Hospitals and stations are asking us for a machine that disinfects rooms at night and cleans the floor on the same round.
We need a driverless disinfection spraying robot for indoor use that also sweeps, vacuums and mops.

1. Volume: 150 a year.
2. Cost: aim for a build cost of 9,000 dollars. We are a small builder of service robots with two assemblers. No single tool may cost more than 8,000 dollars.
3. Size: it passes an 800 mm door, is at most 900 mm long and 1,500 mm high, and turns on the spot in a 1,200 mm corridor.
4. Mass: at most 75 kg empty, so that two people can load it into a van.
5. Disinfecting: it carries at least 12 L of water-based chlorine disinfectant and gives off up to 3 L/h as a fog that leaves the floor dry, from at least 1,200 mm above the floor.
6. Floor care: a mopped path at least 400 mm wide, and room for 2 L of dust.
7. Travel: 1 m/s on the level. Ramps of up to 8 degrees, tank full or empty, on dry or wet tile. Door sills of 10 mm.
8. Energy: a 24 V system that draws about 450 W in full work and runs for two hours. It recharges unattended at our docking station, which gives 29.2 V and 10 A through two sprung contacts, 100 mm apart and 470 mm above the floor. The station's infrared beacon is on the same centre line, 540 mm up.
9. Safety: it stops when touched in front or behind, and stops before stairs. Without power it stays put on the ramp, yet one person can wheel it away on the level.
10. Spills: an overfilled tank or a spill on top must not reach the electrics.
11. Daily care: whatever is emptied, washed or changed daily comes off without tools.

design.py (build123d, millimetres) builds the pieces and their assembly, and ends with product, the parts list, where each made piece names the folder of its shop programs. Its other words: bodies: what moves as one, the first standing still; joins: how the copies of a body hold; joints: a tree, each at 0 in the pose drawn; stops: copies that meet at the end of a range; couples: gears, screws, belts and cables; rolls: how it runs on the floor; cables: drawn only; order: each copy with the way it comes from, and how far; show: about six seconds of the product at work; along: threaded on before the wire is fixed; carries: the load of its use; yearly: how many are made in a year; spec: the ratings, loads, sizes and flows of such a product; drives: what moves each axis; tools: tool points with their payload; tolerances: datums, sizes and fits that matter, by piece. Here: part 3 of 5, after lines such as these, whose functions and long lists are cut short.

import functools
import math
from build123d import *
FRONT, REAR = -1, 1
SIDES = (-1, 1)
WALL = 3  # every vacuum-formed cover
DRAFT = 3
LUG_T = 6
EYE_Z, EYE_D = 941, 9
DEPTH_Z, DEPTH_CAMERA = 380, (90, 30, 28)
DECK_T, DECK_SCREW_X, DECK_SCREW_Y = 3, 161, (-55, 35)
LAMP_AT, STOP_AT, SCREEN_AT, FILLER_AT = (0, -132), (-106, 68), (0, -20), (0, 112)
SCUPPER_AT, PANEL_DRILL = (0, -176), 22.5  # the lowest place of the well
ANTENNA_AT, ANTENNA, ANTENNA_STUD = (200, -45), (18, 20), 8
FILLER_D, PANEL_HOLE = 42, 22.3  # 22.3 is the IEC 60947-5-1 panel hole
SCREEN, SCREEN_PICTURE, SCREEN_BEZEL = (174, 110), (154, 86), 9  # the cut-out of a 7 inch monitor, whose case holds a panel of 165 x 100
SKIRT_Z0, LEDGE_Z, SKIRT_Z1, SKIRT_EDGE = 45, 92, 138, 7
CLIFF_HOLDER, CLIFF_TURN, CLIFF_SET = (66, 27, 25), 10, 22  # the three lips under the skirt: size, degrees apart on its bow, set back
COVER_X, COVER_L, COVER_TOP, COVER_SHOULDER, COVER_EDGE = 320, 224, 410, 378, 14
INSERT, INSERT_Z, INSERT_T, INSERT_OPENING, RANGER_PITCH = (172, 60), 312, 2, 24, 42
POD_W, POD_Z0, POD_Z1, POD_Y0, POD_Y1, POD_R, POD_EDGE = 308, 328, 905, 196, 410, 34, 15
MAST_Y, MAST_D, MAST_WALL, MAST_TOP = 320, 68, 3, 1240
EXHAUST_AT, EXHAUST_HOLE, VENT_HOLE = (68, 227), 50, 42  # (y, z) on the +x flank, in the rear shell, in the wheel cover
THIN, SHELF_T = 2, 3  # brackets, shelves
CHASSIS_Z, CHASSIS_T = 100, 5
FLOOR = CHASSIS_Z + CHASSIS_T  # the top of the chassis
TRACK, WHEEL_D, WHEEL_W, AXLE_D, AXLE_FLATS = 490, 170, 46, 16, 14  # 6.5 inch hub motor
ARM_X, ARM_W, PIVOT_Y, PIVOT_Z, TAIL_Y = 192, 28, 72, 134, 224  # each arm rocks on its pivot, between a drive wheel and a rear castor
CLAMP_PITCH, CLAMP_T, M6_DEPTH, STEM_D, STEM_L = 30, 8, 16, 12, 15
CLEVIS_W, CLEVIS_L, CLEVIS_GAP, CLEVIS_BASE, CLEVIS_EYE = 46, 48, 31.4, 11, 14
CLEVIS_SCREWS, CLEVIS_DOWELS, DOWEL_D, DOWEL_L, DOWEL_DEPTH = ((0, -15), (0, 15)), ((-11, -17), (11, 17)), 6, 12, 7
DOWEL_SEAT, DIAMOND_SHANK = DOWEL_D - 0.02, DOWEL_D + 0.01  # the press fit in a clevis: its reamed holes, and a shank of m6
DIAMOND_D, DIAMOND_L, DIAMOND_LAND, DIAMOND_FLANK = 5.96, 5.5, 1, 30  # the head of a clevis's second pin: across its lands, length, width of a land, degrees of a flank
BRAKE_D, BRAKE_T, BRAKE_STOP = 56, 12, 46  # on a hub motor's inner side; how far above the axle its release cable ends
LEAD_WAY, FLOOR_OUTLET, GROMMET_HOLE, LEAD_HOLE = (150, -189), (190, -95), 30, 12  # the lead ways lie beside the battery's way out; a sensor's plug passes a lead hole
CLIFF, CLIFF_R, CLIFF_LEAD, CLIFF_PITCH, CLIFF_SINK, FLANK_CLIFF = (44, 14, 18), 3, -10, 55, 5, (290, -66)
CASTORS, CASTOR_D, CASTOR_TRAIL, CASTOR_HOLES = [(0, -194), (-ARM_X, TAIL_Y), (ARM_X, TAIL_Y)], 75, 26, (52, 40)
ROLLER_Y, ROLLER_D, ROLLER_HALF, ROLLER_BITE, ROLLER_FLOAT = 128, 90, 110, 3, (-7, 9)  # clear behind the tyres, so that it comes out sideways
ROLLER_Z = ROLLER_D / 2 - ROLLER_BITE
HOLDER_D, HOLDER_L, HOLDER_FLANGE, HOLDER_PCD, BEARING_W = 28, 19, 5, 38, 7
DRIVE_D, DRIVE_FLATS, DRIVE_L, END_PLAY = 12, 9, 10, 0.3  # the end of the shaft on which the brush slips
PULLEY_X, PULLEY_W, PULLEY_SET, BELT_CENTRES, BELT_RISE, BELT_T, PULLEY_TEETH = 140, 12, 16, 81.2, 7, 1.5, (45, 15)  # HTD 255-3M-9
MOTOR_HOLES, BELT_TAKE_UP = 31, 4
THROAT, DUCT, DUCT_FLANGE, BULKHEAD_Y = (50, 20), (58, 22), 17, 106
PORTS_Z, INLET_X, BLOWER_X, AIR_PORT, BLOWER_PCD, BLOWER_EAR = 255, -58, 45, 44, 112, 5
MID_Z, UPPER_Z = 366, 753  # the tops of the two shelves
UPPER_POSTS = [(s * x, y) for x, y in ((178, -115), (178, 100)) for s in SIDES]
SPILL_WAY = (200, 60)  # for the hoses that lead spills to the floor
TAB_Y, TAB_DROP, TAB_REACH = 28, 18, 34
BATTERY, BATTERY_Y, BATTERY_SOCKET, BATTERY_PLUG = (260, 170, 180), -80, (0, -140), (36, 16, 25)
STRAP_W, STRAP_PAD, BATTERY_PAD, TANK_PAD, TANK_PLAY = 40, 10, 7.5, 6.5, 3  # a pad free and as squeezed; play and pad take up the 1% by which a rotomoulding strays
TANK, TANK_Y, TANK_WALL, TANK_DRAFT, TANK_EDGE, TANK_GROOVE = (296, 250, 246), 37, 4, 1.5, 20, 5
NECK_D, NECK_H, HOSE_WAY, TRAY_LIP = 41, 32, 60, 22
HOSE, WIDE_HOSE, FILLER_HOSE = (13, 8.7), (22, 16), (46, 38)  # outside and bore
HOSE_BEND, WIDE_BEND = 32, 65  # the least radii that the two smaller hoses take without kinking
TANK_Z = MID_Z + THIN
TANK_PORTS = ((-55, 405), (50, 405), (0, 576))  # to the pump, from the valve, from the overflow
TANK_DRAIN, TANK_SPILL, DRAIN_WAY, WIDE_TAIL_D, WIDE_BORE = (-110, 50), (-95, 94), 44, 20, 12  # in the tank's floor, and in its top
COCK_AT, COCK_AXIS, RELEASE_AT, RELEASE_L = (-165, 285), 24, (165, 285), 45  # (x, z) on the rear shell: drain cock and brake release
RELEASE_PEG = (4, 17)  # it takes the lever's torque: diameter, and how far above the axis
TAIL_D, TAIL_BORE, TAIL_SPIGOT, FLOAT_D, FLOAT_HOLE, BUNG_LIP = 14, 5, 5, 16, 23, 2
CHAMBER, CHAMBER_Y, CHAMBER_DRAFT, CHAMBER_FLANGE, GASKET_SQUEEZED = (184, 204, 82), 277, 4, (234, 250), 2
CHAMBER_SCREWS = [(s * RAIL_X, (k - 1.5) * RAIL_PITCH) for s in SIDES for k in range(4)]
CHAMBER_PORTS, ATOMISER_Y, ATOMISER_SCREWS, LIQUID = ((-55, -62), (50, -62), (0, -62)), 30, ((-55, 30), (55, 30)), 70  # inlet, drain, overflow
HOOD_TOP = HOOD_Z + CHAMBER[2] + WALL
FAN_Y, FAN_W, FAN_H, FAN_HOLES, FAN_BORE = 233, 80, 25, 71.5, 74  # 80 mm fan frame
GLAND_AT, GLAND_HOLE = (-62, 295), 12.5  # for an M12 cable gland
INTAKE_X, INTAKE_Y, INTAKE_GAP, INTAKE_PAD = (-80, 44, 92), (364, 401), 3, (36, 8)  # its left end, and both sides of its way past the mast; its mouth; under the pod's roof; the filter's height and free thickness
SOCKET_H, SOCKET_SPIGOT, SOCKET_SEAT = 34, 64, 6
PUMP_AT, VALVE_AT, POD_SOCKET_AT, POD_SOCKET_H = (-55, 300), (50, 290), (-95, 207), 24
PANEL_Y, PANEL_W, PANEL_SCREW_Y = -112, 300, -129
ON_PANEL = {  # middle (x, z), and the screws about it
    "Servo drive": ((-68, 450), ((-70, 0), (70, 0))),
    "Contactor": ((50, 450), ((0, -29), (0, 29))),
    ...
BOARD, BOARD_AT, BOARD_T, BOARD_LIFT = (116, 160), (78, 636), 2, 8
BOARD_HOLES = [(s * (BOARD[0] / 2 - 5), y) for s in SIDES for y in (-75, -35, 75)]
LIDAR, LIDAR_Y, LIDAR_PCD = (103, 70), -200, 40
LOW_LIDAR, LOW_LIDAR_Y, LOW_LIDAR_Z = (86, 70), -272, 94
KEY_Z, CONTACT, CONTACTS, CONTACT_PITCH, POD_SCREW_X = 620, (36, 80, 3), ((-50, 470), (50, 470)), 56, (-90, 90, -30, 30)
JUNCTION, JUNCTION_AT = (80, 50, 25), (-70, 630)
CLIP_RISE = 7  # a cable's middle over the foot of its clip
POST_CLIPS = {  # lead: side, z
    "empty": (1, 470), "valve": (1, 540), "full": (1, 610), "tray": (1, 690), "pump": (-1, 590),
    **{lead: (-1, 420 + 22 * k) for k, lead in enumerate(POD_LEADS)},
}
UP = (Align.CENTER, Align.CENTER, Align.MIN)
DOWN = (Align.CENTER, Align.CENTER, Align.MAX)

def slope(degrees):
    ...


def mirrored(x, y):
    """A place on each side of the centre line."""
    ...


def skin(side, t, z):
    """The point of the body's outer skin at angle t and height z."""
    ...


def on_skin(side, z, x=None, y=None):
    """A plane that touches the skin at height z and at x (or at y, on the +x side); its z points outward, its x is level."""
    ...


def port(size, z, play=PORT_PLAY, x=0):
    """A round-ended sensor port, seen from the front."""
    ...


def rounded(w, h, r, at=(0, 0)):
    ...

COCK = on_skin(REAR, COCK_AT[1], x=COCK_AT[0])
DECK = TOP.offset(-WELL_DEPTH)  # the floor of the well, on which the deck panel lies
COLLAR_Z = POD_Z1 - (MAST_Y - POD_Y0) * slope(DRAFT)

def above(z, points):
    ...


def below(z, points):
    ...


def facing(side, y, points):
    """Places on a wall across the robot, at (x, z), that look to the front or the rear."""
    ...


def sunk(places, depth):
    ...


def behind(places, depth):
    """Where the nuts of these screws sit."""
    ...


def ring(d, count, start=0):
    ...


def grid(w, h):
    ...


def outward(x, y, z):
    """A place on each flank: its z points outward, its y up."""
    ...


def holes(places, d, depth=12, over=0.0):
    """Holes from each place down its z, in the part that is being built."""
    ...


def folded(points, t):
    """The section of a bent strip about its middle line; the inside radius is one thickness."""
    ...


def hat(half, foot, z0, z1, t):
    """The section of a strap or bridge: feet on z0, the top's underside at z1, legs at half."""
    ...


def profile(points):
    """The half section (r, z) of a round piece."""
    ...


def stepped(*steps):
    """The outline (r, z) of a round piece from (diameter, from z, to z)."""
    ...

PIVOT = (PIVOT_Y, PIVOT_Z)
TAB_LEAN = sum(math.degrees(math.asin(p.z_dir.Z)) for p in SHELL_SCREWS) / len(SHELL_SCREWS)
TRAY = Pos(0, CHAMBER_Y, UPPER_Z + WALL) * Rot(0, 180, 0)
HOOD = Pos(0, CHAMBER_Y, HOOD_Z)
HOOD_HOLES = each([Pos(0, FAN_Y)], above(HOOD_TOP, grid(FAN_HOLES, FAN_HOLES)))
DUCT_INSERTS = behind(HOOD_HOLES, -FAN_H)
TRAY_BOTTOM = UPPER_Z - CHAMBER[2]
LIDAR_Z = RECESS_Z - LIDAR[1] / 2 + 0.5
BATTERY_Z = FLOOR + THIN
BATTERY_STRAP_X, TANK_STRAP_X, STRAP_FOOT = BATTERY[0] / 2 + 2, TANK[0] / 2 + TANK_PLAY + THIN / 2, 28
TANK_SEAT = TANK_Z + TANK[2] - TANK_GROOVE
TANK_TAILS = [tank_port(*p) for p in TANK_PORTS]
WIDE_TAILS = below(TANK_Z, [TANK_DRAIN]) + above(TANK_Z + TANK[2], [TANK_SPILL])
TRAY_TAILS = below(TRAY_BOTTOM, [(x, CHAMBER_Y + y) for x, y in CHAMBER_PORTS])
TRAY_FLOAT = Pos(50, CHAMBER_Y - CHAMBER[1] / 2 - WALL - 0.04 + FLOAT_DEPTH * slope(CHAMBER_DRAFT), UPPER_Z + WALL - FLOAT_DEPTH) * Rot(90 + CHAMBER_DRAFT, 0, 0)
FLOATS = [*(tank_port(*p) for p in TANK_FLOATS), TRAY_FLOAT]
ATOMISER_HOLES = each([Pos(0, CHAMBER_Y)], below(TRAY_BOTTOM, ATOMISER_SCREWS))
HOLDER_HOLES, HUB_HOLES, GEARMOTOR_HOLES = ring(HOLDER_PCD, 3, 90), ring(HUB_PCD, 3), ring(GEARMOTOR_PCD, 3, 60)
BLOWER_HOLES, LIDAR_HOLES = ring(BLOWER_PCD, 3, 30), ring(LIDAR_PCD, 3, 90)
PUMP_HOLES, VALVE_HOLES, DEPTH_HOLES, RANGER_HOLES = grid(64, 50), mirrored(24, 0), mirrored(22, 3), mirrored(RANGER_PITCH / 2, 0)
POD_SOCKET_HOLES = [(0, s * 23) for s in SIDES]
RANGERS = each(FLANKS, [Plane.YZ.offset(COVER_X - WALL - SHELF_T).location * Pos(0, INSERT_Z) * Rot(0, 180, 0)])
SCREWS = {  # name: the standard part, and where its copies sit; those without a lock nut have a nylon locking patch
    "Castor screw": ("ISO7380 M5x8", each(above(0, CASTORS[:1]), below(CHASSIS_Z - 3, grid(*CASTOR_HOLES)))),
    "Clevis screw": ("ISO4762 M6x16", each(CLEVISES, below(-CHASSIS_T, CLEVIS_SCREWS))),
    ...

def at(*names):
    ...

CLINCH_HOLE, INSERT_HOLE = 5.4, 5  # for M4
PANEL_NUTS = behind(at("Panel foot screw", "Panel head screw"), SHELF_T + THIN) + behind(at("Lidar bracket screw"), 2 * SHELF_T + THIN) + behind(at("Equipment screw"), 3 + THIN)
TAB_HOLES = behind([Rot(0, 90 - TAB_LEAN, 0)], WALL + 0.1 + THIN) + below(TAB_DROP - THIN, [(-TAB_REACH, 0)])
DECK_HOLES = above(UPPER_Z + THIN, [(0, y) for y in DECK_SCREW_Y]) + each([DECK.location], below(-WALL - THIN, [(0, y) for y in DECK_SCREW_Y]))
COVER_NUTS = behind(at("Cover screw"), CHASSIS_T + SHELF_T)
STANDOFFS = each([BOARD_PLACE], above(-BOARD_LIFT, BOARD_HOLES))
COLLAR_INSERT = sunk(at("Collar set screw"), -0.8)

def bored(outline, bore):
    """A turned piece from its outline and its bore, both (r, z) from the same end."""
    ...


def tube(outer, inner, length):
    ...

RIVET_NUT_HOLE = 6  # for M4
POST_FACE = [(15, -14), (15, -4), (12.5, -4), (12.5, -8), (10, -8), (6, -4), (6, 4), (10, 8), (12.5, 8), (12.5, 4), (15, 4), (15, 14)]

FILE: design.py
def make_shell_tab():
    """Its origin is the head of the shell's screw; x points outward."""
    x = lambda z: -(WALL + 0.1 + THIN / 2) / math.cos(math.radians(TAB_LEAN)) - z * slope(TAB_LEAN)
    with BuildPart() as tab:
        extrude(Plane.XZ * folded([(-TAB_REACH - 10, TAB_DROP - 1), (x(TAB_DROP - 1), TAB_DROP - 1), (x(-9), -9)], THIN), amount=8, both=True)
        holes(TAB_HOLES, CLINCH_HOLE, THIN + 1, over=1)
    return tab.part


def make_deck_bracket():
    """Its origin is on the centre line of its screws; y and z are the robot's."""
    (y0, y1), web, tip = (DECK_SCREW_Y[0] - 14, DECK_SCREW_Y[1] + 14), -14, 10
    roof = DECK.offset(-WALL).location
    high = [(roof * Pos(0, y, -20)).position for y in (y1, y0)]
    with BuildPart() as bracket:
        extrude(Plane.XZ.offset(-y1) * folded([(tip, UPPER_Z + 1), (web, UPPER_Z + 1), (web, UPPER_Z + 20)], THIN), amount=y1 - y0, dir=(0, -1, 0))
        extrude(roof * (Plane.XZ.offset(-y1) * folded([(tip, -1), (web, -1), (web, -20)], THIN)), amount=y1 - y0, dir=-DECK.y_dir)
        with BuildSketch(Plane.YZ.offset(web)):
            Polygon((y0, UPPER_Z + 20), (y1, UPPER_Z + 20), *((p.Y, p.Z) for p in high), align=None)
        extrude(amount=THIN / 2, both=True)
        holes(DECK_HOLES, CLINCH_HOLE, THIN)
    return bracket.part


def make_cover_bracket():
    x, z = COVER_X - WALL - SHELF_T / 2, FLOOR + SHELF_T / 2
    with BuildPart() as bracket:
        extrude(Plane.XZ * folded([(278, z), (x, z), (x, INSERT_Z + 40)], SHELF_T), amount=35, both=True)
        holes(COVER_NUTS[2:], CLINCH_HOLE, SHELF_T)
        holes(at("Ranger screw")[2:], 3)
        holes(RANGERS[1:], 22)
    return bracket.part


BOSS_D, BOSS_H, BOSS_HOLE = 18, SKIRT_Z1 - WALL - FLOOR, 11


def make_skirt_boss():
    with BuildPart() as boss:
        revolve(profile([(INSERT_HOLE / 2, 0), (BOSS_D / 2, 0), (BOSS_D / 2, BOSS_H), (0, BOSS_H), (0, BOSS_HOLE + 1.5), (INSERT_HOLE / 2, BOSS_HOLE)]), Axis.Z)
    return boss.part


def make_door_lug():
    """Solvent-bonded behind the edge of the door's opening."""
    with BuildPart() as lug:
        with BuildSketch():
            add(rounded(16, 39, 3, (0, 10.5)))
            Circle(INSERT_HOLE / 2, mode=Mode.SUBTRACT)
        extrude(amount=-LUG_T)
    return lug.part

def make_cliff_holder():
    """A small lip under the skirt; z = 0 is its top."""
    w, d, h = CLIFF_HOLDER
    with BuildPart() as holder:
        extrude(rounded(w, d, 5), amount=-h)
        extrude(Pos(0, 0, -h) * rounded(CLIFF[0] + 0.4, CLIFF[1] + 0.4, CLIFF_R + 0.2), amount=CLIFF[2], mode=Mode.SUBTRACT)
        holes([Pos(CLIFF_LEAD, 0)], LEAD_HOLE, h)
        with Locations(*below(-h, mirrored(CLIFF_PITCH / 2, 0))):
            CounterBoreHole(3.4 / 2, 6.5 / 2, CLIFF_SINK)
    return holder.part


def make_low_lidar_bracket():
    """Its tongue is the battery's front stop: with the bracket off, the pack slides out level."""
    y, z, stop = LOW_LIDAR_Y + LOW_LIDAR[0] / 2 + 4, LOW_LIDAR_Z + LOW_LIDAR[1] + 1, BATTERY_Y - BATTERY[1] / 2 - THIN
    with BuildPart() as bracket:
        extrude(Plane.YZ * folded([(y + 36, FLOOR + 1), (y, FLOOR + 1), (y, z), (LOW_LIDAR_Y - 24, z)], THIN), amount=36, both=True)
        extrude(Plane.YZ * folded([(y + 30, FLOOR + 1), (stop, FLOOR + 1), (stop, BATTERY_Z + TRAY_LIP)], THIN), amount=18, both=True)
        holes(at("Castor screw")[:4], 8)
        holes(at("Low bracket screw", "Low lidar screw"), 4.5, THIN)
        holes(above(z + 1, [(0, LOW_LIDAR_Y)]), 16, THIN)
    return bracket.part


def make_lidar_bracket():
    y, z = LIDAR_Y + LIDAR[0] / 2 - 2, LIDAR_Z - SHELF_T / 2
    with BuildPart() as bracket:
        extrude(Plane.YZ * folded([(PANEL_SCREW_Y + 12, UPPER_Z + SHELF_T / 2), (y, UPPER_Z + SHELF_T / 2), (y, z), (LIDAR_Y - 22, z)], SHELF_T), amount=32, both=True)
        holes(at("Lidar bracket screw"), 4.5, SHELF_T)
        with Locations(*at("Lidar screw")):
            CounterSinkHole(4.5 / 2, 4.5, SHELF_T, 90)
    return bracket.part


def tray(w, front, rear, y, z, screws, d, front_lip=True):
    """Its lips hold a load fore and aft; its ears lie under the feet of the strap."""
    top, middle = z + THIN + TRAY_LIP, z + THIN / 2
    start = [(front - THIN / 2, top), (front - THIN / 2, middle)] if front_lip else [(front, middle)]
    with BuildPart() as piece:
        extrude(Plane.YZ * folded([*start, (rear + THIN / 2, middle), (rear + THIN / 2, top)], THIN), amount=w / 2, both=True)
        extrude(Pos(0, y, z) * rounded(w + 8 + 2 * STRAP_FOOT, STRAP_W, 4), amount=THIN)
        holes(at(screws), d)
    return piece.part


def make_battery_tray():
    return tray(BATTERY[0], BATTERY_Y - BATTERY[1] / 2, BATTERY_Y + BATTERY[1] / 2 + 2.5, BATTERY_Y, FLOOR, "Battery screw", 5.5, front_lip=False)


def make_tank_tray():
    reach = round(TANK[1] / 2 - (TANK[2] / 2 - TRAY_LIP) * slope(TANK_DRAFT) + TANK_PLAY, 1)
    with BuildPart() as piece:
        add(tray(TANK[0], TANK_Y - reach, TANK_Y + reach, TANK_Y, MID_Z, "Tank screw", 4.5))
        holes(above(TANK_Z, [TANK_DRAIN]), DRAIN_WAY)
    return piece.part


def strap(half, y, z0, z1, screws, d):
    with BuildPart() as piece:
        extrude(Plane.XZ.offset(-y) * hat(half, STRAP_FOOT, z0, z1, THIN), amount=STRAP_W / 2, both=True)
        holes(at(screws), d)
    return piece.part


def make_battery_strap():
    return strap(BATTERY_STRAP_X, BATTERY_Y, BATTERY_Z, BATTERY_Z + BATTERY[2] + BATTERY_PAD, "Battery screw", 5.5)


def make_tank_strap():
    return strap(TANK_STRAP_X, TANK_Y, TANK_Z, TANK_SEAT + TANK_PAD, "Tank screw", 4.5)


def make_strap_pad():
    with BuildPart() as pad:
        with BuildSketch():
            RectangleRounded(BATTERY[0] - 4, STRAP_W - 4, 3)
        extrude(amount=STRAP_PAD)
    return pad.part


def make_equipment_panel():
    y, z0, z1 = PANEL_Y + 1, MID_Z + 1, UPPER_Z - SHELF_T - 1
    with BuildPart() as panel:
        extrude(Plane.YZ * folded([(PANEL_SCREW_Y - 11, z0), (y, z0), (y, z1), (PANEL_SCREW_Y - 11, z1)], THIN), amount=PANEL_W / 2, both=True)
        holes(PANEL_NUTS, CLINCH_HOLE, THIN)
        holes(sunk(STANDOFFS, -THIN), 4.2, THIN)
    return panel.part


def make_power_board():
    with BuildPart() as board:
        with BuildSketch():
            RectangleRounded(*BOARD, 3)
            with Locations(*BOARD_HOLES):
                Circle(3.2 / 2, mode=Mode.SUBTRACT)
        extrude(amount=BOARD_T)
    return board.part


def make_charge_contact():
    with BuildPart() as contact:
        with BuildSketch():
            RectangleRounded(*CONTACT[:2], 6)
        extrude(amount=CONTACT[2])
        with Locations(*above(CONTACT[2], [(0, s * CONTACT_PITCH / 2) for s in (0, *SIDES)])):
            CounterSinkHole(4.5 / 2, 4.5, CONTACT[2], 90)
    return contact.part


# ---------------------------------------------------------------- liquid and fog
def basin(w, h, depth, r, edge, draft, z0=0):
    """A drafted block with round corners and a round top edge; w and h hold at z = 0."""
    more = -2 * z0 * slope(draft)
    with BuildPart() as block:
        extrude(Pos(0, 0, z0) * rounded(w + more, h + more, r + more / 2), amount=depth - z0, taper=draft)
        fillet(block.edges().group_by(Axis.Z)[-1], edge)
    return block.part


def tank_neck(inset):
    r = NECK_D / 2 - inset
    with BuildPart() as neck:
        with BuildSketch(Plane.XZ) as section:
            Polygon((0, 0), (r + 12, 0), (r + 12, 1), (r, 1), (r - 1, NECK_H + 1), (0, NECK_H + 1), align=None)
            fillet(section.vertices().sort_by_distance((r, 1))[0], 4 + inset)
            fillet(section.vertices().sort_by_distance((r, NECK_H))[0], 6 - inset)
        revolve(axis=Axis.Z)
    return neck.part


@functools.cache
def tank_form(inset=0.0):
    """About the tank's middle, where its mould parts."""
    w, d, h = TANK
    top = h / 2 - inset
    with BuildPart() as form:
        add(basin(w - 2 * inset, d - 2 * inset, top, TANK_EDGE + 8 - inset, TANK_EDGE - inset, TANK_DRAFT))
        mirror(about=Plane.XY)
        with BuildSketch(Plane.YZ):  # the groove for the strap
            Polygon((-23 - inset / 6, top - TANK_GROOVE), (23 + inset / 6, top - TANK_GROOVE), (53 + inset / 6, top + TANK_GROOVE), (-53 - inset / 6, top + TANK_GROOVE), align=None)
        extrude(amount=w, both=True, mode=Mode.SUBTRACT)
        with Locations((0, FILLER_AT[1] - TANK_Y, top - 1)):
            add(tank_neck(inset))
    return form.part


TANK_PLACE = Pos(0, TANK_Y, TANK_Z + TANK[2] / 2)
NECK_BORE = 25


def within(place, places):
    return [place.inverse() * p for p in places]


def make_tank():
    with BuildPart() as tank:
        add(tank_form())
        add(tank_form(TANK_WALL), mode=Mode.SUBTRACT)
        holes(above(TANK[2] / 2 + NECK_H, [(0, FILLER_AT[1] - TANK_Y)]), NECK_BORE, 8)
        holes(within(TANK_PLACE, TANK_TAILS), TAIL_D, 8, over=1)
        holes(within(TANK_PLACE, WIDE_TAILS), WIDE_TAIL_D, 8, over=1)
        holes(within(TANK_PLACE, FLOATS[:2]), FLOAT_HOLE, 8, over=1)
    return tank.part


def chamber_form(inset=0.0):
    """The inside of the tray and of the hood for inset = 0, their outside for -WALL."""
    w, d, h = CHAMBER
    return basin(w - 2 * inset, d - 2 * inset, h - inset, 25 - inset, 12 - inset, CHAMBER_DRAFT)


def chamber_flange():
    return rounded(*CHAMBER_FLANGE, 10)


def chamber_half():
    with BuildPart() as half:
        add(chamber_form(-WALL))
        extrude(chamber_flange(), amount=WALL)
        add(chamber_form(), mode=Mode.SUBTRACT)
        holes(above(WALL, CHAMBER_SCREWS), 4.5)
    return half.part


def make_fog_tray():
    with BuildPart() as tray:
        add(chamber_half())
        holes(within(TRAY, TRAY_TAILS), TAIL_D, WALL)
        holes(within(TRAY, ATOMISER_HOLES), 4.5, WALL)
        holes(within(TRAY, [TRAY_FLOAT]), FLOAT_HOLE, 6, over=1)
    return tray.part


HOOD_OPENINGS = ((FAN_BORE, (0, FAN_Y - CHAMBER_Y)), (SOCKET_SPIGOT, (0, MAST_Y - CHAMBER_Y)), (GLAND_HOLE, (GLAND_AT[0], GLAND_AT[1] - CHAMBER_Y)))


def make_fog_hood():
    with BuildPart() as hood:
        add(chamber_half())
        for d, spot in HOOD_OPENINGS:
            holes(above(CHAMBER[2] + WALL, [spot]), d, WALL)
        holes(within(HOOD, HOOD_HOLES), 4.5, WALL)
    return hood.part


def make_chamber_gasket():
    """Closed-cell foam; spacers in its holes let the screws squeeze it by a third."""
    with BuildPart() as gasket:
        with BuildSketch():
            add(chamber_flange())
            RectangleRounded(CHAMBER[0] + 4, CHAMBER[1] + 4, 27, mode=Mode.SUBTRACT)
            with Locations(*CHAMBER_SCREWS):
                Circle(8.5 / 2, mode=Mode.SUBTRACT)
        extrude(amount=3)
    return gasket.part


def make_baffle():
    """Turns the fan's air down onto the liquid."""
    z, y = HOOD_TOP - WALL - 1, FAN_Y + 50
    with BuildPart() as baffle:
        extrude(Plane.YZ * folded([(FAN_Y - 41, z), (y, z), (y, z - 66)], THIN), amount=48, both=True)
        holes(above(z + 1, [(0, FAN_Y)]), FAN_BORE - 4, THIN)
        holes(sunk(HOOD_HOLES, WALL), 4.5, THIN)
    return baffle.part


def intake_form(inset=0.0):
    """A head over the fan, a way past the mast, and a wide mouth behind it."""
    (left, inner, outer), (back, mouth), head = INTAKE_X, INTAKE_Y, FAN_W / 2 + THIN
    roof = Plane((0, POD_Y0, POD_Z1 - WALL - INTAKE_GAP), z_dir=(0, slope(DRAFT), 1))
    with BuildPart() as form:
        with BuildSketch(Plane.XY.offset(HOOD_TOP + inset)) as plan:
            Polygon((-head, FAN_Y - head), (outer, FAN_Y - head), (outer, mouth), (left, mouth), (left, back), (inner, back), (inner, FAN_Y + head), (-head, FAN_Y + head), align=None)
            if inset:
                offset(amount=-inset, kind=Kind.INTERSECTION)
            fillet(plan.vertices().group_by(Axis.X)[-1].sort_by(Axis.Y)[0], 30 - inset)
        extrude(amount=80)
        split(bisect_by=roof.offset(-inset), keep=Keep.BOTTOM)
        with Locations((inner + inset, FAN_Y, HOOD_TOP)):
            Box(200, 2 * head + 10, FAN_H + inset, align=(Align.MAX, Align.CENTER, Align.MIN), mode=Mode.SUBTRACT)
    return form.part


def intake_mouth(inset=0.0):
    return rounded(INTAKE_X[2] - INTAKE_X[0] - 2 * inset, INTAKE_PAD[0] - 2 * inset, 4 - inset, ((INTAKE_X[0] + INTAKE_X[2]) / 2, HOOD_TOP + INTAKE_PAD[0] / 2))


def make_intake_duct():
    """The fan draws through it straight from the pod's vents, so no fogged air passes the electrics."""
    with BuildPart() as duct:
        add(intake_form())
        add(intake_form(THIN), mode=Mode.SUBTRACT)
        extrude(Plane.XZ.offset(-INTAKE_Y[1]) * intake_mouth(3), amount=THIN, dir=(0, -1, 0), mode=Mode.SUBTRACT)
        holes(above(HOOD_TOP + FAN_H + THIN, [(0, FAN_Y)]), FAN_BORE, THIN)
        with Locations(*DUCT_INSERTS):
            Cylinder(INSERT_HOLE, 10, align=DOWN)
        holes(DUCT_INSERTS, INSERT_HOLE, 8)
    return duct.part


def make_intake_filter():
    """Coarse open-cell foam, drawn free; the pod squeezes it by a quarter."""
    with BuildPart() as pad:
        extrude(Plane.XZ.offset(-INTAKE_Y[1]) * intake_mouth(), amount=INTAKE_PAD[1], dir=(0, 1, 0))
    return pad.part


BARB = [(11, 0), (11, 3), (4.5, 3), (4.5, 19), (5, 19), (4, 23)]  # for a hose of 8.7 bore, whose clip sits behind the barb
WIDE_BARB = [(15, 0), (15, 3), (8.15, 3), (8.15, 22), (8.75, 22), (7.5, 28)]  # for one of 16


def hose_tail(spigot, d=TAIL_D, barb=BARB):
    return [(d / 2 - 0.55, -spigot), (d / 2 - 0.05, 0.5 - spigot), (d / 2 - 0.05, 0), *barb]


def make_hose_tail():
    return bored(hose_tail(TAIL_SPIGOT), stepped((TAIL_BORE, -TAIL_SPIGOT, BARB[-1][1])))


def make_wide_tail():
    """It ends flush with the inside of the tank, which so runs dry."""
    return bored(hose_tail(TANK_WALL, WIDE_TAIL_D, WIDE_BARB), stepped((WIDE_BORE, -TANK_WALL, WIDE_BARB[-1][1])))


def make_overflow_pipe():
    """Its top sets the level of the liquid, about 40 over the discs."""
    return bored(hose_tail(LIQUID + WALL), stepped((TAIL_BORE, -LIQUID - WALL, BARB[-1][1])))


SOCKET = [(SOCKET_SPIGOT / 2 - 0.1, -WALL), (SOCKET_SPIGOT / 2 - 0.1, 0), (40, 0), (40, SOCKET_H - 1), (39, SOCKET_H)]
SOCKET_BORE = [(29, -WALL), (29, SOCKET_SEAT), (MAST_D / 2 + 0.3, SOCKET_SEAT), (MAST_D / 2 + 0.3, SOCKET_H - 2), (MAST_D / 2 + 1, SOCKET_H)]
SOCKET_GROOVE = (MAST_D + 4.1, SOCKET_H - 11.4, SOCKET_H - 8)  # for an O-ring 68 x 2.5


def make_mast_socket():
    with BuildPart() as socket:
        add(bored(SOCKET, SOCKET_BORE))
        revolve(profile(stepped((MAST_D, *SOCKET_GROOVE[:0:-1]), SOCKET_GROOVE)), Axis.Z, mode=Mode.SUBTRACT)
    return socket.part


def make_mast_collar():
    with BuildPart() as collar:
        revolve(profile([(MAST_D / 2 + 0.5, -5), (46, -5), (46, 5), (43, 7), (43, 19), (41, 21), (MAST_D / 2 + 1.5, 21), (MAST_D / 2 + 0.5, 20)]), Axis.Z)
        split(bisect_by=Plane((0, 0, 0), z_dir=(0, slope(DRAFT), 1)), keep=Keep.TOP)
        holes(within(Pos(0, MAST_Y, COLLAR_Z), COLLAR_INSERT), INSERT_HOLE, 10, over=1)
    return collar.part


# ---------------------------------------------------------------- standard parts
KEYS = {3: 2, 4: 2.5, 5: 3, 6: 4, 8: 5}


def solid(points):
    """A round piece from its outline (r, z)."""
    with BuildPart() as piece:
        revolve(profile([(0, points[0][1]), *points, (0, points[-1][1])]), Axis.Z)
    return piece.part


@functools.cache
def make_screw(size):
    kind, thread = size.split(" M")
    d, length = map(int, thread.split("x"))
    r, tip = d / 2, min(0.12 * d, 0.6)
    cap, button = {3: 5.5, 4: 7, 5: 8.5, 6: 10, 8: 13}[d] / 2, {3: 5.7, 4: 7.6, 5: 9.5, 6: 10.5, 8: 14}[d] / 2
    head = {
        "ISO4762": [(r, 0), (cap, 0), (cap, 0.9 * d), (0.9 * cap, d)],
        "ISO7380": [(r, 0), (button, 0), (button, 0.08 * d), (0.82 * button, 0.33 * d), (0.5 * button, 0.55 * d)],
        "ISO10642": [(r, -0.62 * d), (1.12 * d, 0)],
        "ISO4026": [(r, 0)],
    }[kind]
    key = {"ISO4762": {3: 2.5, 4: 3, 5: 4, 6: 5, 8: 6}[d], "ISO4026": d / 2}.get(kind, KEYS[d])
    with BuildPart() as screw:
        add(solid([(r - tip, -length), (r, tip - length), *head]))
        with BuildSketch(Plane.XY.offset(head[-1][1])):
            RegularPolygon(key / 2, 6, major_radius=False)
        extrude(amount=-0.4 * d, mode=Mode.SUBTRACT)
    return screw.part


def make_dowel(d=DOWEL_D):
    return solid([(d / 2 - 0.5, 0), *stepped((d, 0.5, DOWEL_L - 0.5)), (d / 2 - 0.5, DOWEL_L)])


def make_diamond_pin():
    """Pressed in with its two lands square to the line to the dowel, within 3 degrees: they bear across that line and leave room along it."""
    high = math.sqrt(DIAMOND_D ** 2 - DIAMOND_LAND ** 2) / 2 + DIAMOND_LAND / 2 / slope(DIAMOND_FLANK)
    wide = high * slope(DIAMOND_FLANK)
    with BuildPart() as pin:
        add(make_dowel(DIAMOND_SHANK))
        with BuildSketch(mode=Mode.PRIVATE) as head:
            Polygon((wide, 0), (0, high), (-wide, 0), (0, -high), align=None)
            Circle(DIAMOND_D / 2, mode=Mode.INTERSECT)
        with BuildSketch():
            Circle(DOWEL_D)
            add(head.sketch, mode=Mode.SUBTRACT)
        extrude(amount=DIAMOND_L, mode=Mode.SUBTRACT)
    return pin.part


def make_gland():
    """z = 0 is the outside of the wall."""
    with BuildPart() as gland:
        add(bored([*stepped((12, -8, 5.5), (16.7, 5.5, 16)), (6, 22)], stepped((6, -8, 22))))
        add(nut(15, 11, 3.5))
    return gland.part


def nut(flats, d, height):
    with BuildPart() as piece:
        with BuildSketch():
            RegularPolygon(flats / 2, 6, major_radius=False)
            Circle(d / 2, mode=Mode.SUBTRACT)
        extrude(amount=height)
    return piece.part


def make_lock_nut(d=4):
    flats, body, height = {4: (7, 3.2, 5), 5: (8, 4.7, 6.2)}[d]
    with BuildPart() as piece:
        add(nut(flats, d, body))
        add(bored(stepped((flats - 0.6, body, height)), stepped((d, body, height))))
    return piece.part


THUMB_L = {"Plug screw": 6, "Lid screw": 12}


def make_thumb_screw(name):
    """DIN 653 M4; its knurl is not drawn."""
    return solid([(1.5, -THUMB_L[name]), (2, 0.5 - THUMB_L[name]), (2, 0), (8, 0), (8, 3), (7.5, 3.5)])


def make_rivet_nut():
    """As set: its shank is upset behind the wall."""
    return bored(stepped((RIVET_NUT_HOLE, -9, -WALL - 1.3), (8, -WALL - 1.3, -WALL - 0.1), (RIVET_NUT_HOLE, -WALL - 0.1, 0), (9, 0, GASKET_SQUEEZED)), stepped((4, -9, GASKET_SQUEEZED)))


def make_clinch_nut():
    return bored(stepped((CLINCH_HOLE, -0.9, 0), (7.9, 0, 2)), stepped((4, -0.9, 2)))


def make_insert(length):
    return bored(stepped((INSERT_HOLE, -length, 0)), stepped((4, -length, 0)))


def make_e_clip(groove, outside, thickness):
    with BuildPart() as clip:
        add(tube(outside, groove, thickness))
        Box(outside, 0.82 * groove, 4, align=(Align.MIN, Align.CENTER, Align.CENTER), mode=Mode.SUBTRACT)
    return clip.part


def make_ring_terminal():
    with BuildPart() as terminal:
        add(tube(8.5, 4.3, 0.8))
        with Locations((7, 0)):
            Box(8, 4, 0.8, align=UP)
        with Locations((15, 0, 3.4)):
            Cylinder(3.3, 11, rotation=(0, 90, 0))
    return terminal.part


def make_cable_clip():
    """The cable runs along y."""
    with BuildPart() as clip:
        extrude(rounded(19, 19, 2), amount=1.5)
        extrude(Plane.XZ * rounded(10, CLIP_RISE + 4, 3, (0, CLIP_RISE / 2 + 2.5)), amount=4, both=True)
        with Locations((0, 0, CLIP_RISE)):
            Cylinder(3, 20, rotation=(90, 0, 0), mode=Mode.SUBTRACT)
    return clip.part


def make_float_bung():
    """Drawn free: wall and switch squeeze it by a sixth. z = 0 is the outside of the wall."""
    return bored([(FLOAT_HOLE / 2 - 0.5, -8), *stepped((FLOAT_HOLE + 0.7, -6.5, 0), (FLOAT_HOLE + 6, 0, BUNG_LIP))], stepped((FLOAT_D - 0.7, -8, BUNG_LIP)))


def make_lead_bush():
    """Slit, so that it goes on a lead whose plug has passed the hole. z = 0 is the top of the plate."""
    return bored([(LEAD_HOLE / 2 - 0.3, -6), *stepped((LEAD_HOLE + 0.4, -5, 0), (LEAD_HOLE + 3, 0, 1.5))], stepped((8, -6, 1.5)))


def make_o_ring():
    with BuildPart() as seal:
        Torus(MAST_D / 2 + 1.25, 1.25)
    return seal.part


def make_grommet(hole, bore, lip, wall=SHELF_T):
    """z = 0 is the top of the wall."""
    return bored(stepped((hole + 2 * lip, -wall - 2, -wall), (hole, -wall, 0), (hole + 6, 0, 2)), stepped((bore, -wall - 2, 2)))


# ---------------------------------------------------------------- bought units
AXLE_END, AXLE_SHOULDER = ARM_X - ARM_W / 2 - 4 - TRACK / 2, ARM_X + ARM_W / 2 - TRACK / 2


def make_hub_stator():
    with BuildPart() as stator:
        brake = -WHEEL_W / 2 - 1
        add(solid(stepped((AXLE_D, AXLE_END, brake - BRAKE_T), (BRAKE_D, brake - BRAKE_T, brake), (AXLE_D, brake, -14), (112, -14, 14))))
        with Locations(Pos(0, 0, brake - BRAKE_T / 2) * Rot(-90, 0, 0)):  # the stop of the release cable
            Cylinder(5, BRAKE_STOP, align=UP)
        with Locations(*((0, s * (AXLE_FLATS / 2 + 2), AXLE_SHOULDER) for s in SIDES)):
            Box(20, 4, 40, align=DOWN, mode=Mode.SUBTRACT)
    return stator.part


def make_hub_rotor():
    r, w = WHEEL_D / 2, WHEEL_W / 2
    with BuildPart() as rotor:
        with BuildSketch(Plane.XZ) as section:
            Polygon((AXLE_D / 2 + 0.05, -w), (22, -w), (28, 4 - w), (62, 4 - w), (62, -w), (r, -w), (r, w), (62, w), (62, w - 4), (28, w - 4), (22, w), (0, w), (0, 14.1), (56.5, 14.1), (56.5, -14.1), (AXLE_D / 2 + 0.05, -14.1), align=None)
            fillet(section.vertices().group_by(Axis.X)[-1], 10)
        revolve(axis=Axis.Z)
        for z in (-7, 7):  # tread
            revolve(profile([(r - 2, z - 1), (r + 1, z - 1), (r + 1, z + 1), (r - 2, z + 1)]), Axis.Z, mode=Mode.SUBTRACT)
    return rotor.part


def make_castor_plate():
    with BuildPart() as plate:
        extrude(Pos(0, 0, CHASSIS_Z) * rounded(CASTOR_HOLES[0] + 18, CASTOR_HOLES[1] + 18, 7), amount=-3)
        add(solid(stepped((20, 82, 84.9), (12, 84.9, 90), (48, 90, CHASSIS_Z - 3))))
        holes(above(CHASSIS_Z, grid(*CASTOR_HOLES)), 6.6)
    return plate.part


def make_castor_stem():
    with BuildPart() as stem:
        add(solid(stepped((20, 82, 84.9), (12, 84.9, 90), (48, 90, 93), (STEM_D, 93, CHASSIS_Z + STEM_L))))
        with BuildSketch(Plane.XY.offset(93)):
            RegularPolygon(11, 6, major_radius=False)
        extrude(amount=CHASSIS_Z - 93)
    return stem.part


def make_castor_fork():
    axle = CASTOR_D / 2
    with BuildPart() as fork:
        add(bored(stepped((50, 85, 89.9)), stepped((12.1, 85, 89.9))))
        for s in SIDES:
            with BuildSketch(Plane.YZ.offset(s * 15.5)):
                Polygon((-16, 86), (CASTOR_TRAIL - 9, axle - 8), (CASTOR_TRAIL + 9, axle - 8), (CASTOR_TRAIL + 11, axle + 8), (17, 86), align=None)
            extrude(amount=1.4, both=True)
        with Locations((0, CASTOR_TRAIL, axle)):
            Cylinder(4, 38, rotation=(0, 90, 0))
    return fork.part


def make_castor_wheel():
    with BuildPart() as wheel:
        with BuildSketch(Plane.XZ) as section:
            Polygon((4.05, -14), (10, -14), (12, -9), (27, -9), (27, -13), (CASTOR_D / 2, -13), (CASTOR_D / 2, 13), (27, 13), (27, 9), (12, 9), (10, 14), (4.05, 14), align=None)
            fillet(section.vertices().group_by(Axis.X)[-1], 6)
        revolve(axis=Axis.Z)
    return wheel.part


def make_gearmotor_case():
    with BuildPart() as case:
        add(solid(stepped((12, -5, 0), (37, 0, 24), (34, 24, 68), (14, 68, 70))))
        add(solid(stepped((6.1, -5, 8), (12.2, 8, 12.2))), mode=Mode.SUBTRACT)
        holes(below(0, GEARMOTOR_HOLES), 3, 6)
    return case.part


def make_gearmotor_shaft():
    with BuildPart() as shaft:
        add(solid(stepped((6, -22, 8.1), (12, 8.1, 12.1))))
        with Locations((-3.5, 0, -8)):
            Box(2, 8, 20, align=DOWN, mode=Mode.SUBTRACT)
    return shaft.part


def make_roller_brush():
    with BuildPart() as roller:
        Cylinder(17, 2 * ROLLER_HALF)
        with BuildSketch(), PolarLocations(ROLLER_Z - 15.1, 6, 30):  # rows of bristles, which end where the floor bends them
            Rectangle(30, 5)
        extrude(amount=ROLLER_HALF - 1, both=True)
        with BuildSketch(Plane.XY.offset(ROLLER_HALF)):
            Circle(DRIVE_D / 2 + 0.1)
            Rectangle(2 * DRIVE_D, DRIVE_FLATS + 0.2, mode=Mode.INTERSECT)
        extrude(amount=-DRIVE_L - END_PLAY, mode=Mode.SUBTRACT)
        for d, depth in ((21.92, BEARING_W), (19, BEARING_W + 2)):
            holes(below(-ROLLER_HALF, [(0, 0)]), d, depth)
    return roller.part


def pulley_d(teeth):
    return teeth * 3 / math.pi - BELT_T


def pulley(teeth, bore, hub, screw, way, flange):
    d = pulley_d(teeth)  # pulleys and belt are drawn without their teeth
    with BuildPart() as piece:
        add(bored(stepped(*([(d + 6, 0, 1), (d, 1, PULLEY_W - 1), (d + 6, PULLEY_W - 1, PULLEY_W)] if flange else [(d, 0, PULLEY_W)]), (hub, PULLEY_W, 20)), stepped((bore, 0, 20))))
        holes([Pos(0, way * hub / 2, PULLEY_SET) * Rot(-90 * way, 0, 0)], screw, hub / 2)
    return piece.part


def make_belt():
    with BuildPart() as belt:
        for grow, mode in ((BELT_T, Mode.ADD), (0, Mode.SUBTRACT)):
            big, small = (pulley_d(teeth) / 2 + grow for teeth in PULLEY_TEETH)
            sine = (big - small) / BELT_CENTRES
            cosine = math.sqrt(1 - sine**2)
            with BuildSketch():
                with BuildLine():
                    low = ThreePointArc((-big * cosine, big * sine), (0, -big), (big * cosine, big * sine))
                    high = ThreePointArc((small * cosine, BELT_CENTRES + small * sine), (0, BELT_CENTRES + small), (-small * cosine, BELT_CENTRES + small * sine))
                    Line(low @ 1, high @ 0)
                    Line(high @ 1, low @ 0)
                make_face()
            extrude(amount=9, dir=(0, 0, 1), mode=mode)
    return belt.part


def make_roller_stator():
    with BuildPart() as stator:
        extrude(rounded(42, 42, 5), amount=-78)
        Cylinder(11, THIN, align=UP)
        add(solid(stepped((20.2, -55.1, -14.9), (5.1, -14.9, THIN))), mode=Mode.SUBTRACT)
        holes(above(0, grid(MOTOR_HOLES, MOTOR_HOLES)), 3, 6)
    return stator.part


def make_roller_rotor():
    with BuildPart() as rotor:
        add(solid(stepped((20, -55, -15), (5, -15, 25))))
        with Locations((0, 3, 5)):
            Box(6, 2, 20, align=UP, mode=Mode.SUBTRACT)
    return rotor.part


BLOWER_OUTLET = Pos(0, EXHAUST_AT[1] - PORTS_Z, BULKHEAD_Y - SHELF_T - EXHAUST_AT[0]) * Rot(0, 90, 0)  # z along it
BLOWER_R, SPIGOT_L = 48, 22


def make_blower():
    with BuildPart() as blower:
        add(solid([(BLOWER_R, 0), (BLOWER_R, 56), (BLOWER_R - 6, 60), (28, 60), (28, 78), (24, 82)]))
        add(BLOWER_OUTLET * solid(stepped((FILLER_HOSE[1] + 1, 0, BLOWER_R + SPIGOT_L))))
        with Locations(*BLOWER_HOLES):
            Cylinder(9, BLOWER_EAR, align=UP)
        holes(above(BLOWER_EAR, BLOWER_HOLES), 4.5, BLOWER_EAR)
        holes(below(0, [(0, 0)]), 36, 45)
        holes(behind([BLOWER_OUTLET], 0), FILLER_HOSE[1] - 3, BLOWER_R + SPIGOT_L)
    return blower.part


def make_exhaust_vent():
    """z = 0 is the outside of the wheel cover."""
    bore, end = FILLER_HOSE[1] - 3, -WALL - SPIGOT_L
    with BuildPart() as vent:
        add(bored([(bore / 2 + 1, end), *stepped((FILLER_HOSE[1] + 1, end + 3, -WALL), (VENT_HOLE - 0.2, -WALL, 0), (54, 0, 1.5)), (25, 3)], stepped((bore, end, 3))))
        with Locations(*((0, y, 1.5) for y in (-10.5, -3.5, 3.5, 10.5))):
            Box(bore, 1.2, 3)
    return vent.part


def make_filter():
    with BuildPart() as cartridge:
        r, grip = AIR_PORT / 2 - 0.1, -WALL - 0.1
        bead = [(r - 0.4, grip - 2.5), (r + 0.5, grip - 0.5 / slope(30))]  # soft, with a return ramp of 30 degrees
        add(solid([*bead, *stepped((2 * r, grip, 0), (70, 0, 4), (56, 4, 71), (70, 71, 75))]))
        with BuildSketch(Plane.XY.offset(4)):  # pleats
            Polygon(*(ring(68 if k % 2 else 57, 48)[k] for k in range(48)), align=None)
        extrude(amount=67)
        holes(below(grip - 2.5, [(0, 0)]), AIR_PORT - 3, 72)
    return cartridge.part


def make_battery():
    with BuildPart() as pack:
        extrude(rounded(*BATTERY[:2], 6), amount=BATTERY[2])
        with Locations((BATTERY_SOCKET[0], BATTERY_SOCKET[1] - BATTERY_Y, BATTERY[2])):  # its poles lie sunk in a socket
            Box(BATTERY_PLUG[0] + 8, BATTERY_PLUG[1] + 8, 8, align=UP)
            add(make_battery_plug(), mode=Mode.SUBTRACT)
    return pack.part


def make_battery_plug():
    """One bevelled corner keys it."""
    with BuildPart(mode=Mode.PRIVATE) as plug:
        with BuildSketch(Plane.XY.offset(-4)) as section:
            Rectangle(*BATTERY_PLUG[:2])
            chamfer(section.vertices().sort_by_distance(BATTERY_PLUG[:2])[0], 3)
        extrude(amount=BATTERY_PLUG[2] + 4)
    return plug.part


def make_pod_socket():
    with BuildPart() as socket:
        add(flanged((30, 60), (30, 32, POD_SOCKET_H), POD_SOCKET_HOLES))
        holes([Pos(0, 0, POD_SOCKET_H)], 22, 10)
    return socket.part


def make_pod_plug():
    return solid([*stepped((22, -10, 0), (28, 0, 28)), (9, 32), (7, 40)])


def make_junction_box():
    with BuildPart() as box:
        extrude(rounded(*JUNCTION[:2], 4), amount=JUNCTION[2])
    return box.part


def flanged(base, body, screws, d=4.5, fins=0):
    """A case on a mounting flange 3 thick."""
    with BuildPart() as unit:
        extrude(rounded(*base, 4), amount=3)
        extrude(rounded(*body[:2], 3), amount=body[2])
        if fins:
            with Locations((0, 0, body[2])), GridLocations(body[0] / (fins + 1), 0, fins, 1):
                Box(5, body[1], 8, align=DOWN, mode=Mode.SUBTRACT)
        holes(above(3, screws), d, 3)
    return unit.part


def make_contactor():
    with BuildPart() as contactor:
        add(flanged((30, 72), (30, 30, 6), ON_PANEL["Contactor"][1]))
        Cylinder(20, 50, align=UP)
        extrude(Pos(0, 0, 50) * rounded(36, 16, 7), amount=8)  # the cover over its studs
    return contactor.part

def make_pump():
    with BuildPart() as pump:
        add(flanged((78, 64), (48, 64, 20), PUMP_HOLES))
        with Locations((0, 10, 38)):
            Cylinder(21, 80, rotation=(90, 0, 0))
        extrude(Plane.XZ.offset(25) * rounded(48, 48, 8, (0, 38)), amount=25)
        with Locations((0, -50, 38)):
            Cylinder(4.5, 36, rotation=(90, 0, 0))
        with Locations((0, -38, 62)):
            Cylinder(4.5, 36)
        holes(facing(FRONT, -68, [(0, 38)]), TAIL_BORE, 34)
        holes(above(80, [(0, -38)]), TAIL_BORE, 44)
    return pump.part


def make_valve():
    with BuildPart() as valve:
        add(flanged((62, 24), (32, 32, 72), VALVE_HOLES))
        with Locations((0, 0, 38)):
            Cylinder(4.5, 72, rotation=(90, 0, 0))
            Cylinder(TAIL_BORE / 2, 72, rotation=(90, 0, 0), mode=Mode.SUBTRACT)
    return valve.part


COCK_PLUG = Pos(0, 0, COCK_AXIS) * Rot(-90, 0, 0)  # its z is the stem


def make_cock_body():
    """z = 0 is the outside of the shell; a hose goes on its nozzle."""
    with BuildPart() as body:
        add(solid(stepped((2 * WIDE_BARB[2][0], -40, -16), (22, -16, 0), (30, 0, 3), (22, 3, 42), (16, 42, 60))))
        add(COCK_PLUG * solid(stepped((28, -14, 14))))
        add(COCK_PLUG * solid(stepped((20.1, -11, 11), (8.1, 11, 14))), mode=Mode.SUBTRACT)
        Cylinder(WIDE_BORE / 2, 130, mode=Mode.SUBTRACT)
    return body.part


def make_cock_plug():
    """Drawn shut."""
    with BuildPart() as plug:
        add(solid(stepped((20, -10.95, 10.95), (8, 10.95, 16))))
        extrude(Pos(0, 0, 16) * rounded(34, 9, 4), amount=9)
        Cylinder(WIDE_BORE / 2, 30, rotation=(0, 90, 0), mode=Mode.SUBTRACT)
    return plug.part


def make_release_body():
    """z = 0 is the outside of the shell; two Bowden cables and the lead of its switch leave its inner end."""
    with BuildPart() as body:
        add(solid(stepped((20, -RELEASE_L, -16), (22, -16, 0), (42, 0, 10))))
        with Locations((0, RELEASE_PEG[1])):
            Cylinder(RELEASE_PEG[0] / 2, WALL - 0.2, align=DOWN)
        add(solid(stepped((16.1, -12.1, -1.9), (10.1, -1.9, 10))), mode=Mode.SUBTRACT)
    return body.part


def make_release_lever():
    """Drawn with the brakes on; a quarter turn takes its cam past centre."""
    with BuildPart() as lever:
        add(solid(stepped((16, -12, -2), (10, -2, 10.2), (24, 10.2, 22))))
        extrude(Pos(0, 0, 14) * rounded(12, 56, 5.5, (0, -22)), amount=8)
    return lever.part


def make_scupper():
    return bored([*stepped((2 * WIDE_BARB[2][0], -44, -20), (22, -20, 0), (28, 0, 0.5)), (12, 1.5)], stepped((WIDE_BORE, -44, 1.5)))


def make_antenna():
    d, h = ANTENNA
    with BuildPart() as stub:
        add(solid(stepped((ANTENNA_STUD, -10, 0), (d, 0, h))))
        fillet(stub.edges().sort_by(Axis.Z)[-1], 3)
    return stub.part


def make_float_switch():
    with BuildPart() as switch:
        add(solid(stepped((13, -60, -24), (8, -24, -10), (FLOAT_D, -10, 0))))
        with BuildSketch():
            RegularPolygon(10, 6, major_radius=False)
        extrude(amount=8)
    return switch.part


def make_atomiser():
    with BuildPart() as module:
        extrude(rounded(146, 76, 8), amount=30)
        holes(above(30, [(x, s * 18) for x in range(-56, 57, 28) for s in SIDES]), 18, 3)  # ten ceramic discs
        holes(below(0, [(x, y - ATOMISER_Y) for x, y in ATOMISER_SCREWS]), 4, 10)
    return module.part


def make_fan():
    with BuildPart() as fan:
        extrude(rounded(FAN_W, FAN_W, 4), amount=FAN_H)
        Hole(76 / 2)
        Cylinder(16, 23, align=UP)
        Box(78, 4, 2, align=UP)
        with Locations((0, 0, 13)), PolarLocations(25.5, 7):
            Box(22, 1.5, 20, rotation=(40, 0, 0))
        holes(above(FAN_H, grid(FAN_HOLES, FAN_HOLES)), 4.5, FAN_H)
    return fan.part


def make_lidar():
    r, h = LIDAR[0] / 2, LIDAR[1]
    with BuildPart() as lidar:
        add(solid([(r, 0), (r, 8), (r - 1, 8), (r - 1, h - 14), (r, h - 14), (r, h - 3), (r - 3, h)]))
        holes(below(0, LIDAR_HOLES), 4, 8)
    return lidar.part


def make_low_lidar():
    r, h = LOW_LIDAR[0] / 2, LOW_LIDAR[1]
    with BuildPart() as lidar:
        add(solid([(r - 2, 0), (r, 2), (r, h)]))
        holes(above(h, LIDAR_HOLES), 4, 8)
    return lidar.part


def make_depth_camera():
    w, d, h = DEPTH_CAMERA
    with BuildPart() as camera:
        extrude(Plane.XZ * rounded(w, h, 3, (0, h / 2)), amount=d / 2, both=True)
        holes(facing(FRONT, -d / 2, [(x, h / 2) for x in (-30, -14, 8, 30)]), 9, 0.5)
        holes(below(0, DEPTH_HOLES), 4, 8)
    return camera.part


def port_sensor(size, eyes):
    """Fills a port; its face leans with the body, and its origin is 0.8 behind the middle of that face."""
    lean = on_skin(FRONT, DEPTH_Z, x=0).z_dir
    with BuildPart() as sensor:
        extrude(Plane.XZ.offset(4) * port(size, 0, 0), amount=-26)
        split(bisect_by=Plane((0, -0.8, 0), z_dir=lean), keep=Keep.BOTTOM)
        holes(facing(FRONT, -3, [(x, 0) for x in eyes]), size[1] - 7, 4)
    return sensor.part


def make_eye():
    with BuildPart() as camera:
        add(solid(stepped((EYE_D, -9, 0))))
        with Locations((0, 0, -8)):
            Box(24, 24, 10, align=DOWN)
    return camera.part


def make_cliff_sensor():
    with BuildPart() as sensor:
        extrude(rounded(*CLIFF[:2], CLIFF_R), amount=CLIFF[2])
        holes(below(0, mirrored(10, 0)), 8, 1)
    return sensor.part


def make_lamp():
    with BuildPart() as lamp:
        add(solid(stepped((22, -22, 0), (56, 0, 26))))
        with BuildSketch(Plane.XZ), Locations((0, 26)):
            Ellipse(28, 21)
            Rectangle(28, 21, align=Align.MIN, mode=Mode.INTERSECT)
        revolve(axis=Axis.Z)
    return lamp.part


def make_stop_button():
    return solid([*stepped((20, -48, -16), (22, -16, 0), (30, 0, 5), (20, 5, 10), (38, 10, 16)), (16, 19), (8, 21)])


def make_key_switch():
    with BuildPart() as switch:
        add(solid(stepped((20, -40, -16), (22, -16, 0), (29, 0, 5), (18, 5, 9))))
        with Locations((0, 0, 9)):
            Box(2, 9, 6, align=DOWN, mode=Mode.SUBTRACT)
    return switch.part


def make_filler():
    with BuildPart() as filler:
        add(solid([*stepped((NECK_D - 2, -55, -18), (FILLER_D, -18, 0), (62, 0, 3), (54, 3, 11)), (25, 13)]))
        holes(below(-55, [(0, 0)]), NECK_D - 10, 58)
    return filler.part


def make_screen():
    with BuildPart() as screen:
        extrude(rounded(*(size + 2 * SCREEN_BEZEL for size in SCREEN), 6), amount=3)
        extrude(rounded(SCREEN[0] - 1, SCREEN[1] - 1, 3), amount=-24)
        extrude(Pos(0, 0, 3) * rounded(*SCREEN_PICTURE, 1), amount=-0.4, mode=Mode.SUBTRACT)
    return screen.part


def centre_line(z):
    return Pos(0, skin(FRONT, math.pi / 2, z).Y, z)


def on_pod(x, z):
    return Pos(x, POD_Y1, z) * Rot(0, 0, 180)


def on_deck(spot, z=DECK_T):
    return DECK.location * Pos(*spot, z)


def on_panel(name):
    return facing(FRONT, PANEL_Y, [ON_PANEL[name][0]])[0]


def up(place, *heights):
    return [(place * Pos(0, 0, z)).position for z in heights]


def make_hose(corners, size=HOSE, radius=HOSE_BEND):
    with BuildPart() as hose:
        with BuildLine() as way:
            FilletPolyline(*corners, radius=radius)
        with BuildSketch(Plane(corners[0], z_dir=Vector(corners[1]) - Vector(corners[0]))):
            Circle(size[0] / 2)
            Circle(size[1] / 2, mode=Mode.SUBTRACT)
        sweep(path=way.wire())
    return hose.part


def clips(corners):
    """A clip sits 3 from each end of a hose that goes on a barb."""
    return [Plane(a, z_dir=Vector(b) - Vector(a)).offset(3).location for a, b in (corners[:2], corners[:-3:-1])]


PORT_Z, (PUMP_X, PUMP_Y), (VALVE_X, VALVE_Y) = MID_Z + 38, PUMP_AT, VALVE_AT
HOSES = {  # its corners, and the two copies that it joins
    "Suction hose": ([*up(TANK_TAILS[0], 6, 38), (PUMP_X, PUMP_Y - 53, PORT_Z)], ("Hose tail-1", "Pump-1")),
    "Feed hose": ([(PUMP_X, PUMP_Y - 38, MID_Z + 65), (PUMP_X, PUMP_Y - 38, 500), *up(TRAY_TAILS[0], 80, 6)], ("Pump-1", "Hose tail-4")),
    "Drain hose": ([*up(TRAY_TAILS[1], 6, 70), (VALVE_X, 365, 520), (VALVE_X, 365, PORT_Z), (VALVE_X, VALVE_Y + 19, PORT_Z)], ("Hose tail-5", "Drain valve-1")),
    "Return hose": ([(VALVE_X, VALVE_Y - 19, PORT_Z), *up(TANK_TAILS[1], 38, 6)], ("Drain valve-1", "Hose tail-2")),
    "Overflow hose": ([*up(TRAY_TAILS[2], 6, TRAY_BOTTOM - TANK_PORTS[2][1] - 1.4), *up(TANK_TAILS[2], 6)], ("Overflow pipe-1", "Hose tail-3")),
}
FILLER_RUN = [(*FILLER_AT, TANK_Z + TANK[2] + 8), (*FILLER_AT, UPPER_Z + 25), *up(on_deck(FILLER_AT), -120, -30)]


def to_floor(side):
    """Down through the shelves, and through the chassis ahead of the swing arm."""
    return [(side * x, y, z) for (x, y), z in ((SPILL_WAY, 305), (FLOOR_OUTLET, 200), (FLOOR_OUTLET, 75))]


WIDE_TURN = WIDE_BARB[-1][1] + WIDE_BEND  # from the tank to the corner of a hose whose bend begins at the barb's tip
SPILL_CREST = TANK_Z + TANK[2] + WIDE_TURN  # below the fog tray's overflow: an overfilled tank spills on the floor, not into the robot
WIDE_HOSES = {  # its corners, and the copies whose barbs it goes on
    "Outlet hose": ([*up(WIDE_TAILS[0], 6, WIDE_TURN), *up(COCK.location, -70, -19)], ("Wide tail-1", "Drain cock body-1")),
    "Spill hose": ([*up(WIDE_TAILS[1], 6), (*TANK_SPILL, SPILL_CREST), (-210, 10, SPILL_CREST), (-SPILL_WAY[0], SPILL_WAY[1], 420), *to_floor(-1)], ("Wide tail-2",)),
    "Scupper hose": ([*up(on_deck(SCUPPER_AT), -23, -95), (85, 90, 835), (*SPILL_WAY, 820), *to_floor(1)], ("Scupper-1",)),
}
WIDE_CLIPS = [(name, place) for name, (corners, ends) in WIDE_HOSES.items() for place in clips(corners)[:len(ends)]]


def copies(places, piece):
    return [place * piece for place in places]


def screws(name):
    return copies(at(name), make_screw(SCREWS[name][0]))


KEY = facing(REAR, POD_Y1, [(0, KEY_Z)])
CASTOR_AXLES = [Plane.YZ.offset(x).location * Pos(y + CASTOR_TRAIL, CASTOR_D / 2) for x, y in CASTORS]
PINS = outward(ARM_X + CLEVIS_W / 2, *PIVOT)
EXHAUST_FROM = BLOWER_X + BLOWER_R + 1
TERMINAL_NUTS = behind(at("Terminal screw"), CONTACT[2])
RING_TERMINALS = [place * Pos(0, 0, 3.2) * Rot(0, 0, 180 * (place.position.X < 0)) for place in TERMINAL_NUTS]
CONTACT_NUTS = sunk(RING_TERMINALS, -0.8) + behind(at("Contact screw"), WALL + CONTACT[2])
POST_X, POST_Y = UPPER_POSTS[-1][0] - POST_FACE[0][0], UPPER_POSTS[-1][1]  # the inner face of the upper rear posts
CABLE_CLIPS = [Pos(s * POST_X, POST_Y, z) * Rot(0, -90 * s, 0) for s, z in POST_CLIPS.values()]
MAST = Pos(0, MAST_Y, 0)
